Hand-over after visiting a maker of control panels for machine halls.

He mounts four three-pole miniature circuit breakers side by side on a 35 mm rail and links them with cut wires, which is slow and often miswired. He wants an insulated three-pole comb busbar, 12 modules long, in one fixed length and ready to fit. He needs 50,000 a year. Our works cost must stay under €5.

**Duty**
- 480 V between phases, 60 Hz, 115 A in a 40 °C board. The supply lands at any one breaker. Phases run L1, L2, L3, repeated.
- Fault current 10 kA, 17 kA peak, until the protection upstream opens.
- UL 508; IP20 once fitted; glow wire 960 °C.
- Insulation voltage 1,000 V, pollution degree 3. Between phases he asks for 8 mm through air and 14 mm over surfaces outside, and half of each inside a closed cover.

**His breakers**
- Twelve terminals at 18 mm; the row takes 216 mm of rail.
- Terminals take pins 4 to 5 mm wide and 1.5 mm thick, reaching 12 to 14 mm below the pocket floor. They clamp the lowest 11 mm. The mouths are 8 mm wide and open 3 mm in front of the pin's middle plane.
- Each terminal lies in a pocket 10 mm wide and 6 mm deep, reaching 6 mm in front of that plane and 3 mm behind it.
- Barriers between poles are 5.5 mm thick and stand 12 mm above the pocket floors.
- A wire guide runs along the row 3 mm behind the pins' middle plane; nothing may pass it. There is 15 mm free in front of the plane and 40 mm above the pocket floors.

**Handling**
- The fitter pushes the bar on and pulls it off by hand, with up to 100 N. All twelve pins must enter together, so no two tips may differ by more than 0.5 mm front to back.
- Only the terminals hold the bar, so it may weigh 200 g at most.

The designer's answer:

## What the brief comes down to

Three separate conductors, each with four pins at 54 mm, must end in one row of twelve. Four load cases size the bar:

- **Continuous current:** 115 A in at one end breaker and out at the other.
- **Fault:** 17 kA peak in two neighbouring conductors, in opposite directions.
- **Fitting:** 100 N on the top, possibly all on one pin that misses its terminal.
- **Removal:** 100 N upwards on the cover, which must bring the conductors along.

Heights below are from the pin tips. The pocket floor is at 13.5 mm.

## Fitting three conductors into 18 mm of depth

The wire guide and the free space in front leave 18 mm of depth, and there is 40 mm of height above the pockets.

| Choice | Taken | Alternative | Why it loses |
|---|---|---|---|
| Spines, 12 x 1.5 mm | on edge, side by side at 4 mm centres | flat, stacked | a tooth must pass behind the spines below: 12 + 2.5 gap + 1.5 tooth + 4.9 walls and 0.2 play = 21 mm |
| | | on edge, one above another | 12 mm of barrier + 3 x 12 = 48 mm before any walls |
| Spine section | 18 mm² | 30 mm², nearer to a free bar's loading | adds 12 x 168 x 3 mm³ of copper, 54 g, and takes the bar to about 222 g |
| Insulator | two mouldings, welded | extruded profile with end caps | a constant section has no collars or notches; these need machining, and caps and separators are extra pieces |
| | | moulding round the copper | three long combs must be held 2.5 mm apart against the melt, and a shifted one is hidden |

The cost aim settles the last choice. The phase walls are part of the cover, so there are no separator strips, end caps or screws.

## Getting every tooth to the same row

The spines stand at the front (L1), middle (L3) and rear (L2). Rear teeth drop straight down. Middle teeth step back 4 mm and front teeth 8 mm, below the other spines.

The 8 mm step uses two right angles. At 45° it would take 8 mm of height and run through the floor of its cup. The 4 mm step uses 45° bends, because two right angles would use 3.9 mm of it and leave only 0.1 mm of flat between them.

L2 takes the rear channel because its spine ends 18 mm short of both ends of the room. The back corners of the seam are thus clear of that spine.

With its wall, the back of the bar lies about 3.4 mm behind the rear spine's middle plane, and only 3 mm is allowed. Every tooth therefore ends in a 1.2 mm crank to the back. The outermost point, the gate pad, is then 2.3 mm behind the pins.

## Copper: 18 mm² and terminals that cool it

The spine runs at 115 / 18 = 6.4 A/mm², a tooth at 115 / 9.3 = 12.4 and a pin at 115 / 7.5 = 15.3 A/mm². That relies on terminals that draw heat away. Hot resistance per phase is 0.0226 x (162/18 + about 7 for two teeth) / 1000 = 0.36 mΩ, so the three phases lose about 14 W.

I estimate the copper at up to about 100 °C. That rules out PC-ABS; flame-retardant PC is good for 120 °C.

The pins are 5 x 1.5 mm and 13.5 mm long, straight for 11.5 mm. The teeth widen to 6.2 mm, which with 0.2 mm of play a side and 1.3 mm walls fills a 9.2 mm collar.

## Keeping the phases apart, also in a fault

Phase walls are 1.55 mm thick at the roof. They run down as tongues into every cup, where teeth pass other phases. The shortest way round is from a tooth to the tongue's edge (1.4 mm), past it (1.3 mm) and up to the next spine (5.3 mm): 8.0 mm. With all play taken up, also that between the mouldings, 0.9 + 1.3 + 5.1 = 7.3 mm is left.

Spines right above the weld would leave only 6.8 mm of the 7 mm asked for. They therefore sit 0.5 mm higher, on props that rise past the weld and clear the housing's front wall. The weld itself stays within 6 mm of the horn.

Taken as thin wires at 4 mm, the spines repel with 2e-7 x 17,000² / 0.004 = 14.5 N/mm. Flat strips see less. The outer walls are 2.43 mm thick and span 12.75 mm. Taken as hinged at both edges, they see 14.5 x 12.75 / 8 / (2.43² / 6) = about 23 MPa, against about 40 MPa for hot PC.

## Pushing on, lining up and pulling off

If one front-comb pin butts, the lever from spine to pin is 9.2 mm. Taken as a free lever, the tooth sees 100 x 9.2 / 2.33 = 395 MPa, more than half-hard copper bears. The tongues end 0.25 mm above the step and back it. The lever shrinks to 3.15 mm, or about 135 MPa at the tongue, besides the bending that closes the gap, which is not worked out yet. The middle comb's lever is 5.2 mm: 100 x 5.2 / 2.33 = about 220 MPa, near the yield point of half-hard copper.

Grooves in each collar hold the tooth's edges with 0.1 mm a side, and ribs do the same at the spine. A tip can stray 0.1 + 15.5 x 0.2 / 30 = 0.2 mm each way.

On removal, the weld lifts the carrier, and props on its eleven bridges lift the spines, at about 9 N a bridge.

## Pieces and how they are made

| Piece | Material | Process at 50,000 a year | What it asks of the shape |
|---|---|---|---|
| Housing | PC V0 | injection moulding | 0.5° draft, all openings to the pin side, gate pad at the back |
| Carrier | PC V0 | injection moulding | draft, cored cups, cores that shut off at twelve mouths |
| Combs L1, L2, L3 | ETP copper, half hard | stamping from 1.5 mm coil, then bending | inside radius 1.2 mm, rounded corners |
| Pin caps, three a bar, loose in the box | PC V0 | injection moulding | closed at the tip; cheeks 9.0 mm apart grip the collars' sides, which are 9.1 to 9.2 mm wide, as the wire guide leaves only 3 - 2.2 = 0.8 mm behind them |

Each comb is one piece, so no joint has to be made or can heat up. The copper stays bare, which saves plating. Nothing is bought in finished.

## Closing the box

1. Lay the housing on its roof.
2. Drop in L2, then L3, then L1. The teeth of L3 and L1 cross the channels filled before them, so no other order works.
3. Lower the carrier over the pins; its funnels lead the teeth into their grooves.
4. Weld ultrasonically. The carrier's rim laps inside the housing's skirt at the front and ends, and outside a tongue at the back.
5. Gauge the pins and test at 2.5 kV between phases and over the seam.

## Check against the brief

The model that follows is the bar alone; the loose pin caps need a drawing of their own before release.

| Target | Verdict |
|---|---|
| 12 pins at 18 mm, phases in turn; 216 mm of rail | met: 198 mm between end pins, 210 mm long |
| Pin size and mouth; lowest 11 mm clamped | met: 5 x 1.5 x 13.5 mm, straight for 11.5 mm; the crank stays within 2 mm in front of the pin's middle plane |
| Pockets 10 mm wide, 6 mm deep, 6 mm in front, 3 mm behind | met: collar 9.2 mm wide, 7 mm high, 5.0 and 2.2 mm |
| Barriers 5.5 mm thick, 12 mm high | met: notches at least 6.3 mm wide, 13.5 mm high |
| 15 mm in front, 3 mm behind, 40 mm above | met: 12.7, 2.3 and 34.0 mm |
| Phases outside, 8 and 14 mm | met: 13 mm between pins, over 30 mm along the plastic |
| Phases inside, 4 and 7 mm | met: 8.0 mm by the shortest way, and 7.3 mm with all play taken up, which leaves 0.3 mm for scatter in moulding and weld, whose tolerances are still to be set |
| 1,000 V, pollution degree 3 | not shown: the PC grade's tracking index must be checked against these distances |
| 115 A at 40 °C | not shown: the heat that the terminals can take from the 14 W must be worked out, then tested in the breakers |
| 10 kA, 17 kA peak | to be tested |
| UL 508, glow wire 960 °C | to be tested |
| IP20 | met only with all twelve pins in their terminals; a breaker taken out leaves three live pins bare. Each bar comes with three push-on PC caps in its box, which go on these pins before the bar is pushed back; their hold is to be tested, and they count towards the €5 |
| 100 N on and off | off: to be tested, 0.4 MPa in the weld; on: open, about 220 MPa in the middle comb's tooth. Both stepped teeth must be worked out against the strip's guaranteed yield point, and the tongues set closer if they fail |
| Tips within 0.5 mm | open: 0.4 mm from play leaves 0.1 mm for the scatter of the bends, which half a degree at one crank uses up (12.2 x tan 0.5°); the guides need less play, or the pins setting after bending |
| 200 g | met: 168 g |
| €5 at 50,000 a year | not costed; one-piece bare combs, moulded phase walls and the weld serve it; strip, mouldings, caps and labour must be priced before release |

Weak spots, of which the first three stay open:

- The rating depends on the terminals. The housing alone could not shed the heat of full current from end to end.
- In a fault the roof and welds work harder than the walls, at an estimated 30 MPa. The hot weld must be shown to bear that, or roof and seam be thickened.
- If the weld skips at the back corner by pin 12, the way from copper to the outside is about 6.6 mm, the shortest on the seam. The buyer must say what he asks here, or the lap must grow.
- About half of the copper strip becomes scrap for remelting.
- A welded bar cannot be repaired, only replaced.

design.py (build123d, millimetres) builds the pieces and their assembly, and ends with product, the parts list, where each made piece names the folder of its shop programs. Its other words: bodies: what moves as one, the first standing still; joins: how the copies of a body hold; order: each copy with the way it comes from, and how far; stands: false if it is held, hung or bolted down; mounted: what a wall, door or bench holds; part_of: the larger machine; carries: the load of its use; yearly: how many are made in a year; spec: the ratings, loads, sizes and flows of such a product; tools: tool points with their payload.

FILE: design.py
"""Three-pole pin comb busbar, 12 modules: three copper combs in a welded two-piece insulator."""
from math import radians, tan

from build123d import *


# The row
PITCH = 18  # one module, DIN 43880
PHASES = 3
WAYS = 4
PINS = PHASES * WAYS
TOOTH_PITCH = PHASES * PITCH
ROW_L = (PINS - 1) * PITCH

# Comb pins 5 x 1.5 x 13.5, for the tunnel terminals of modular breakers (DIN 43880)
PIN_W = 5
PIN_L = 13.5
PIN_FLAT = 11.5  # the straight length that the terminal clamps
CORNER_R = 0.8
COPPER = 1.5  # half-hard strip
CRANK = 1.2
CRANK_ANGLE = 40

# Play, a side
PLAY = 0.15  # across the bar
GUIDE_PLAY = 0.1  # at the two guides that keep a comb upright
SLOT_PLAY = 0.2  # at a tooth's edges
LONG_PLAY = 0.25  # along the bar between the mouldings, where shrinkage adds up

# Outside of the insulator
LENGTH = 210
DEPTH = 15
BODY_H = 20.5
STUB_W = 11.5
STUB_H = 6.5
EDGE_R = 0.8
COLLAR_W = 9.2
COLLAR_D = 7.2
COLLAR_H = 7
COLLAR_R = 0.5
SKIRT = 1.05  # of the housing, over the carrier's front and ends
DRAFT = 0.5  # on all upright faces
SLOPE = tan(radians(DRAFT))
CARRIER_L = LENGTH - 2 * (SKIRT + LONG_PLAY)  # the end collars lie within it
NOTCH_W = PITCH - STUB_W
STUB_Z = PIN_L + COLLAR_H
NOTCH_Z = STUB_Z + STUB_H
HEIGHT = NOTCH_Z + BODY_H

# Inside of the housing
ROOF = 1.8
PHASE_WALL = 1.55  # at its root
ROOT_R = 0.3
RIB_W = 1
LEAD_IN = 0.3
GATE_PAD_W = 7
GATE_PAD_H = 2
TONGUE_Z = 24.2  # just over the teeth's steps, which it backs when a pin is pushed
ROOF_Z = HEIGHT - ROOF

# Inside of the carrier
CUP_WALL = 1.25
BRIDGE = 1.2  # between the cups, and their floors
INSIDE_R = 0.25
FUNNEL_Z = 17.5  # the collars' grooves open out above this
FUNNEL_BACK = 0.7
PROP_W = 1.8
PROP_DRAFT = 2
RIDGE_W = 0.5  # energy director for the ultrasonic weld
RIDGE_H = 0.3
RIDGE_FLANK = 30
LAND = 0.3  # outside the ridge, for its melt
SILL_Z = PIN_L + BRIDGE
FLOOR_Z = STUB_Z + BRIDGE
DECK_Z = NOTCH_Z + BRIDGE

# Spines and teeth
SPINE_H = 12
SPINE_PITCH = 4
SPINE_CHAMFER = 9.5
TOOTH_W = 6.2  # all that a collar has room for
SHOULDER_Z = 15  # where the pin widens to the tooth
SHOULDER_H = 1
BEND_R = 1.2  # inside
SPINE_Y = {1: -SPINE_PITCH, 2: SPINE_PITCH, 3: 0}  # by phase; both end teeth keep off the back seam
STEPS = {1: (90, 23.2), 3: (45, 22.5)}  # angle and height at which teeth pass under other phases
SPINE_L = (WAYS - 1) * TOOTH_PITCH + TOOTH_W
SPINE_TOP = ROOF_Z - GUIDE_PLAY
SPINE_Z = SPINE_TOP - SPINE_H

# The seat, and the rooms for the copper at its level
SEAT_Z = NOTCH_Z + 5.95  # the weld, within 6 of a horn on the bridges
PROP_Z = SPINE_Z - PLAY  # above the weld, which keeps the phases 7 apart over surfaces
ROOM_L = ROW_L + TOOTH_W + 2 * SLOT_PLAY
ROOM_Y = SPINE_PITCH + COPPER / 2 + GUIDE_PLAY + SLOPE * (ROOF_Z - SEAT_Z)
PIN_WAY_Y = SPINE_PITCH + CRANK + COPPER / 2 + PLAY + SLOPE * (SEAT_Z - PIN_L)  # inside the carrier's back

ON_BASE = (Align.CENTER, Align.MIN)


def row(count):
    """Places one module apart, centred on the bar."""
    return GridLocations(PITCH, 0, count, 1)


def plan(z, length, front, back):
    """A level rectangle at height z, centred along the bar, from y = front to y = back."""
    with BuildSketch(Plane.XY.offset(z)) as sketch, Locations((0, front)):
        Rectangle(length, back - front, align=ON_BASE)
    return sketch.sketch


def half_depth(z):
    """The housing's outside at height z."""
    return DEPTH / 2 - SLOPE * (z - STUB_Z)


def notches(width=NOTCH_W, top=NOTCH_Z):
    """The gaps between the stubs, which straddle the breakers' pole barriers."""
    with BuildSketch(Plane.XZ) as gaps:
        with Locations((0, STUB_Z)), row(PINS - 1):
            Trapezoid(width, top - STUB_Z, 90 - DRAFT, align=ON_BASE)
    return gaps.sketch


def between_end_walls(top):
    """The carrier's outline from the front; its ends lean in with the housing's"""
    with BuildSketch(Plane.XZ) as outline, Locations((0, STUB_Z)):
        Trapezoid(CARRIER_L, top - STUB_Z, 90 - DRAFT, align=ON_BASE)
    return outline.sketch


def tongues():
    """The phase walls and the inner half of the back, carried on down to the bridges and into the cups"""
    length = ROOM_L - 2 * LONG_PLAY
    half = PHASE_WALL / 2 - SLOPE * (ROOF_Z - SEAT_Z)
    with BuildPart() as walls:
        for y in (-SPINE_PITCH / 2, SPINE_PITCH / 2):
            extrude(plan(SEAT_Z, length, y - half, y + half), amount=TONGUE_Z - SEAT_Z, taper=DRAFT)
        extrude(plan(SEAT_Z, length, ROOM_Y, PIN_WAY_Y - PLAY), amount=TONGUE_Z - SEAT_Z, taper=DRAFT)
        chamfer(walls.edges().group_by(Axis.Z)[0], LEAD_IN)
        over_bridges = notches(NOTCH_W + 2 * (CUP_WALL + LONG_PLAY), DECK_Z + GUIDE_PLAY)
        extrude(over_bridges, amount=DEPTH, both=True, mode=Mode.SUBTRACT)
    return walls.part


def guide_rib():
    """Stands out of both faces of a phase wall and keeps the spines in their places"""
    half = (SPINE_PITCH - COPPER) / 2 - GUIDE_PLAY
    with BuildPart() as rib:
        extrude(plan(ROOF_Z, RIB_W, -half, half), amount=SEAT_Z - ROOF_Z, taper=DRAFT)
        chamfer(rib.edges().group_by(Axis.Z)[0].filter_by(Axis.X), 2 * LEAD_IN)
    return rib.part


def make_housing():
    """A deep shell, open on the pin side, with a channel for each phase."""
    with BuildPart() as housing:
        with BuildSketch(Plane.XY.offset(STUB_Z)):
            Rectangle(LENGTH, DEPTH)
        extrude(amount=HEIGHT - STUB_Z, taper=DRAFT)
        extrude(notches(), amount=DEPTH, both=True, mode=Mode.SUBTRACT)
        notch_tops = housing.edges().filter_by_position(Axis.Z, NOTCH_Z - PLAY, NOTCH_Z + PLAY)
        fillet(housing.edges() - notch_tops, EDGE_R)

        # Seat for the carrier, which brings the stubs' sides: a seam behind their front radius
        with BuildSketch(Plane.XY.offset(STUB_Z)), Locations((0, SKIRT)):
            Rectangle(LENGTH - 2 * SKIRT, DEPTH)
        extrude(amount=SEAT_Z - STUB_Z, taper=DRAFT, mode=Mode.SUBTRACT)

        # Three channels; the outer spines lie against walls of 2.4, which take their heat and fault force
        with BuildSketch(Plane.XY.offset(SEAT_Z)):
            Rectangle(ROOM_L, 2 * ROOM_Y)
            with GridLocations(0, SPINE_PITCH, 1, PHASES - 1):
                Rectangle(ROOM_L, PHASE_WALL - 2 * SLOPE * (ROOF_Z - SEAT_Z), mode=Mode.SUBTRACT)
        extrude(amount=ROOF_Z - SEAT_Z, taper=DRAFT, mode=Mode.SUBTRACT)
        fillet(housing.edges().filter_by_position(Axis.Z, ROOF_Z - PLAY, ROOF_Z + PLAY), ROOT_R)
        add(tongues())
        rib = guide_rib()
        with GridLocations(PITCH, SPINE_PITCH, PINS, PHASES - 1):
            add(rib)

        # Pad on the back, against which the gate is trimmed
        extrude(plan(SEAT_Z, GATE_PAD_W, PIN_WAY_Y, DEPTH / 2), amount=GATE_PAD_H, taper=DRAFT)
    return housing.part


def passage(width, *levels):
    """A drafted hole in a collar, through the levels (z, front, back)."""
    with BuildPart() as hole:
        sections = []
        for z, front, back in levels:
            draft = SLOPE * (z - SHOULDER_Z)
            sections.append(plan(z, width + 2 * (SLOT_PLAY + draft), front - draft, back + draft))
        loft(sections, ruled=True)
    return hole.part


def tooth_rooms():
    """Cups in which the teeth step back, and the ways from them through the collars"""
    front, back = half_depth(STUB_Z) - COLLAR_D + CUP_WALL, PIN_WAY_Y - SLOPE * (SEAT_Z - SHOULDER_Z)
    near, far = SPINE_PITCH - COPPER / 2 - GUIDE_PLAY, SPINE_PITCH + COPPER / 2 + GUIDE_PLAY
    # Two grooves hold each tooth's edges in the row; the narrower, cranked pin passes between them
    way = passage(PIN_W, (PIN_L, near, back), (FUNNEL_Z, front, back), (FLOOR_Z, front, back))
    grooves = passage(TOOTH_W, (SILL_Z, near, far), (FUNNEL_Z, near, far), (FLOOR_Z, front, far + FUNNEL_BACK))
    with BuildPart() as rooms:
        cups_l = ROOM_L + 2 * SLOPE * (SEAT_Z - SHOULDER_Z)
        extrude(plan(SEAT_Z, cups_l, -ROOM_Y, PIN_WAY_Y), amount=FLOOR_Z - SEAT_Z, taper=DRAFT)
        extrude(notches(NOTCH_W + 2 * CUP_WALL, DECK_Z), amount=DEPTH, both=True, mode=Mode.SUBTRACT)
        fillet([edge for edge in rooms.edges() if edge.bounding_box().size.Z > CUP_WALL], INSIDE_R)
        with row(PINS):
            add(way + grooves)
    return rooms.part


def make_carrier():
    """Closes the housing: a cup and a collar for each tooth, joined by bridges and a rim that laps its walls."""
    front, back = SKIRT + PLAY - half_depth(DECK_Z), half_depth(DECK_Z)
    with BuildPart() as carrier:
        for z in (STUB_Z, SEAT_Z):
            extrude(plan(DECK_Z, LENGTH, front, back), amount=z - DECK_Z, taper=DRAFT)
        extrude(Pos(Y=DEPTH) * between_end_walls(SEAT_Z), amount=2 * DEPTH, mode=Mode.INTERSECT)
        extrude(notches(), amount=DEPTH, both=True, mode=Mode.SUBTRACT)
        rim = carrier.faces().sort_by(Axis.Z)[-1]
        stub_edges = (carrier.edges().filter_by_position(Axis.Z, 0, NOTCH_Z - PLAY)
                      .filter_by_position(Axis.X, -ROW_L / 2, ROW_L / 2)
                      .filter_by_position(Axis.Y, 0, DEPTH).filter_by(Axis.X, reverse=True))
        fillet(stub_edges, EDGE_R)

        # Collars, flush with the back
        collar_y = back - SLOPE * (DECK_Z - STUB_Z) - COLLAR_D / 2
        with BuildSketch(Plane.XY.offset(STUB_Z)), Locations((0, collar_y)), row(PINS):
            RectangleRounded(COLLAR_W, COLLAR_D, COLLAR_R)
        extrude(amount=-COLLAR_H, taper=DRAFT)
        add(tooth_rooms(), mode=Mode.SUBTRACT)

        # Props under the spines; the front ones brace the rim, the rear ones locate the housing's back
        # Above the weld they keep behind the housing's front wall
        for top, start in ((SEAT_Z, -ROOM_Y - CUP_WALL / 2), (PROP_Z, -SPINE_PITCH - COPPER / 2)):
            with BuildSketch(Plane.XY.offset(DECK_Z)):
                with Locations((0, start)), row(PINS - 1):
                    Rectangle(PROP_W, ROOM_Y - GUIDE_PLAY - start, align=ON_BASE)
                with GridLocations(0, SPINE_PITCH, 1, PHASES - 1):
                    Rectangle(LENGTH, PHASE_WALL + PLAY, mode=Mode.SUBTRACT)
            extrude(amount=top - DECK_Z, taper=PROP_DRAFT)

        # Weld ridges round the rim, and on each bridge under the housing's back, as moulded
        with BuildSketch(Plane.XY.offset(SEAT_Z)):
            offset(rim, -LAND, kind=Kind.INTERSECTION)
            offset(rim, -LAND - RIDGE_W, kind=Kind.INTERSECTION, mode=Mode.SUBTRACT)
        extrude(amount=RIDGE_H, taper=RIDGE_FLANK)
        with BuildSketch(Plane.XY.offset(DECK_Z)), Locations((0, (ROOM_Y + PIN_WAY_Y - PLAY) / 2)), row(PINS - 1):
            Rectangle(NOTCH_W + CUP_WALL, RIDGE_W)
        extrude(amount=RIDGE_H, taper=RIDGE_FLANK)
    return carrier.part


def tooth_line(phase, top=SPINE_TOP, tip=0):
    """Corners (y, z) of a tooth's centre line, from the spine's top edge to the pin's tip."""
    step = SPINE_PITCH - SPINE_Y[phase]
    corners = [(0, top)]
    if step:
        angle, z = STEPS[phase]
        drop = step * tan(radians(90 - angle))
        corners += [(0, z + drop / 2), (step, z - drop / 2)]
    knee_z = PIN_FLAT + (BEND_R + COPPER / 2) * tan(radians(CRANK_ANGLE / 2))
    crank_h = CRANK / tan(radians(CRANK_ANGLE))
    return corners + [(step, knee_z + crank_h), (step + CRANK, knee_z), (step + CRANK, tip)]


def bent_strip(corners, width):
    """Copper of that width, bent along the corners."""
    with BuildPart() as strip:
        with BuildLine(Plane.YZ) as centre:
            FilletPolyline(corners, radius=BEND_R + COPPER / 2)
        with BuildSketch(Plane.XY.offset(corners[0][1])):
            Rectangle(width, COPPER)
        sweep(path=centre.wire())
    return strip.part


def comb(phase):
    """A spine on edge with four cranked teeth, in one piece of strip."""
    side = [(PIN_W / 2, 0), (PIN_W / 2, SHOULDER_Z), (TOOTH_W / 2, SHOULDER_Z + SHOULDER_H), (TOOTH_W / 2, SPINE_Z)]
    with BuildPart() as bar:
        add(bent_strip(tooth_line(phase), LENGTH))
        with BuildSketch(Plane.XZ.offset(-DEPTH)) as outline:
            with Locations((0, SPINE_Z)):
                Rectangle(SPINE_L, SPINE_H, align=ON_BASE)
            chamfer(outline.vertices().group_by(Axis.Y)[-1], SPINE_CHAMFER)
            with GridLocations(TOOTH_PITCH, 0, WAYS, 1):
                Polygon(*side, *[(-x, z) for x, z in reversed(side)], align=None)
            fillet(outline.vertices(), CORNER_R)
        extrude(amount=2 * DEPTH, mode=Mode.INTERSECT)
    return bar.part


def make_comb_l1():
    """Front channel: pins 1, 4, 7 and 10."""
    return comb(1)


def make_comb_l2():
    """Rear channel: pins 2, 5, 8 and 11."""
    return comb(2)


def make_comb_l3():
    """Middle channel: pins 3, 6, 9 and 12."""
    return comb(3)


if __name__ == "__main__":
    assembly = Compound(children=[
        Location((0, 0, 0)) * make_housing(),  # Housing-1
        Location((-PITCH, SPINE_Y[1], 0)) * make_comb_l1(),  # Comb L1-1
        Location((0, SPINE_Y[2], 0)) * make_comb_l2(),  # Comb L2-1
        Location((PITCH, SPINE_Y[3], 0)) * make_comb_l3(),  # Comb L3-1
        Location((0, 0, 0)) * make_carrier(),  # Carrier-1
    ])

PLASTIC = {"material": "PC V0", "finish": "#dcdedb plastic"}  # light grey; good for 120 C, on copper at about 100 C
CONDUCTOR = {"material": "copper ETP", "finish": "copper"}
COMBS = ["Comb L1-1", "Comb L2-1", "Comb L3-1"]

product = {
    "name": "Three-pole comb busbar, 12 modules",
    "yearly": 50000,
    "pieces": {
        "Housing": {"folder": "housing", **PLASTIC},
        "Carrier": {"folder": "carrier", **PLASTIC},
        "Comb L1": {"folder": "comb_l1", **CONDUCTOR},
        "Comb L2": {"folder": "comb_l2", **CONDUCTOR},
        "Comb L3": {"folder": "comb_l3", **CONDUCTOR},
    },
    "bodies": {"busbar": ["Carrier-1", *COMBS, "Housing-1"]},
    # Ultrasonic weld, with the horn on the bridges; the ridges are drawn where they melt into the housing
    "joins": [["Housing-1", "Carrier-1", "weld"]],  # then tested at 2.5 kV, between phases and over the seam
    # The housing lies on its roof in the welder's nest and takes the combs one by one, the rearmost first
    "order": [
        {"put": ["Housing-1"]},
        *[{"put": [copy], "from": [0, 0, -1], "travel": HEIGHT}
          for copy in ("Comb L2-1", "Comb L3-1", "Comb L1-1", "Carrier-1")],
    ],
    "stands": False,
    "mounted": COMBS,  # the breakers' terminals clamp the pins
    "part_of": "distribution board",
    "carries": [{"on": ["Housing-1"], "newtons": 100}],  # a hand pushes it home
    "spec": {
        "size": [LENGTH, DEPTH, HEIGHT],
        "grams": 168,
        "mates": [[copy, "comb"] for copy in COMBS],
        "swap": {"pull": [0, 0, 1], "grip": "Housing-1", "release": "terminal screws of the breakers",
                 "live": False, "tools": True},
        "volts": 480, "amps": 115, "hz": 60, "cooling": "AN",
        "ka": 10,  # 17 kA peak, until the fuse or breaker ahead of it opens
        "watts_lost": 14,  # hot, with all 115 A from end to end; 5 with four breakers evenly loaded
        "ip": 20,  # only with all twelve pins in their terminals
        "loads": [{"on": "Housing-1", "newtons": 100, "way": [0, 0, 1]}],  # a hand pulls it off
    },
}
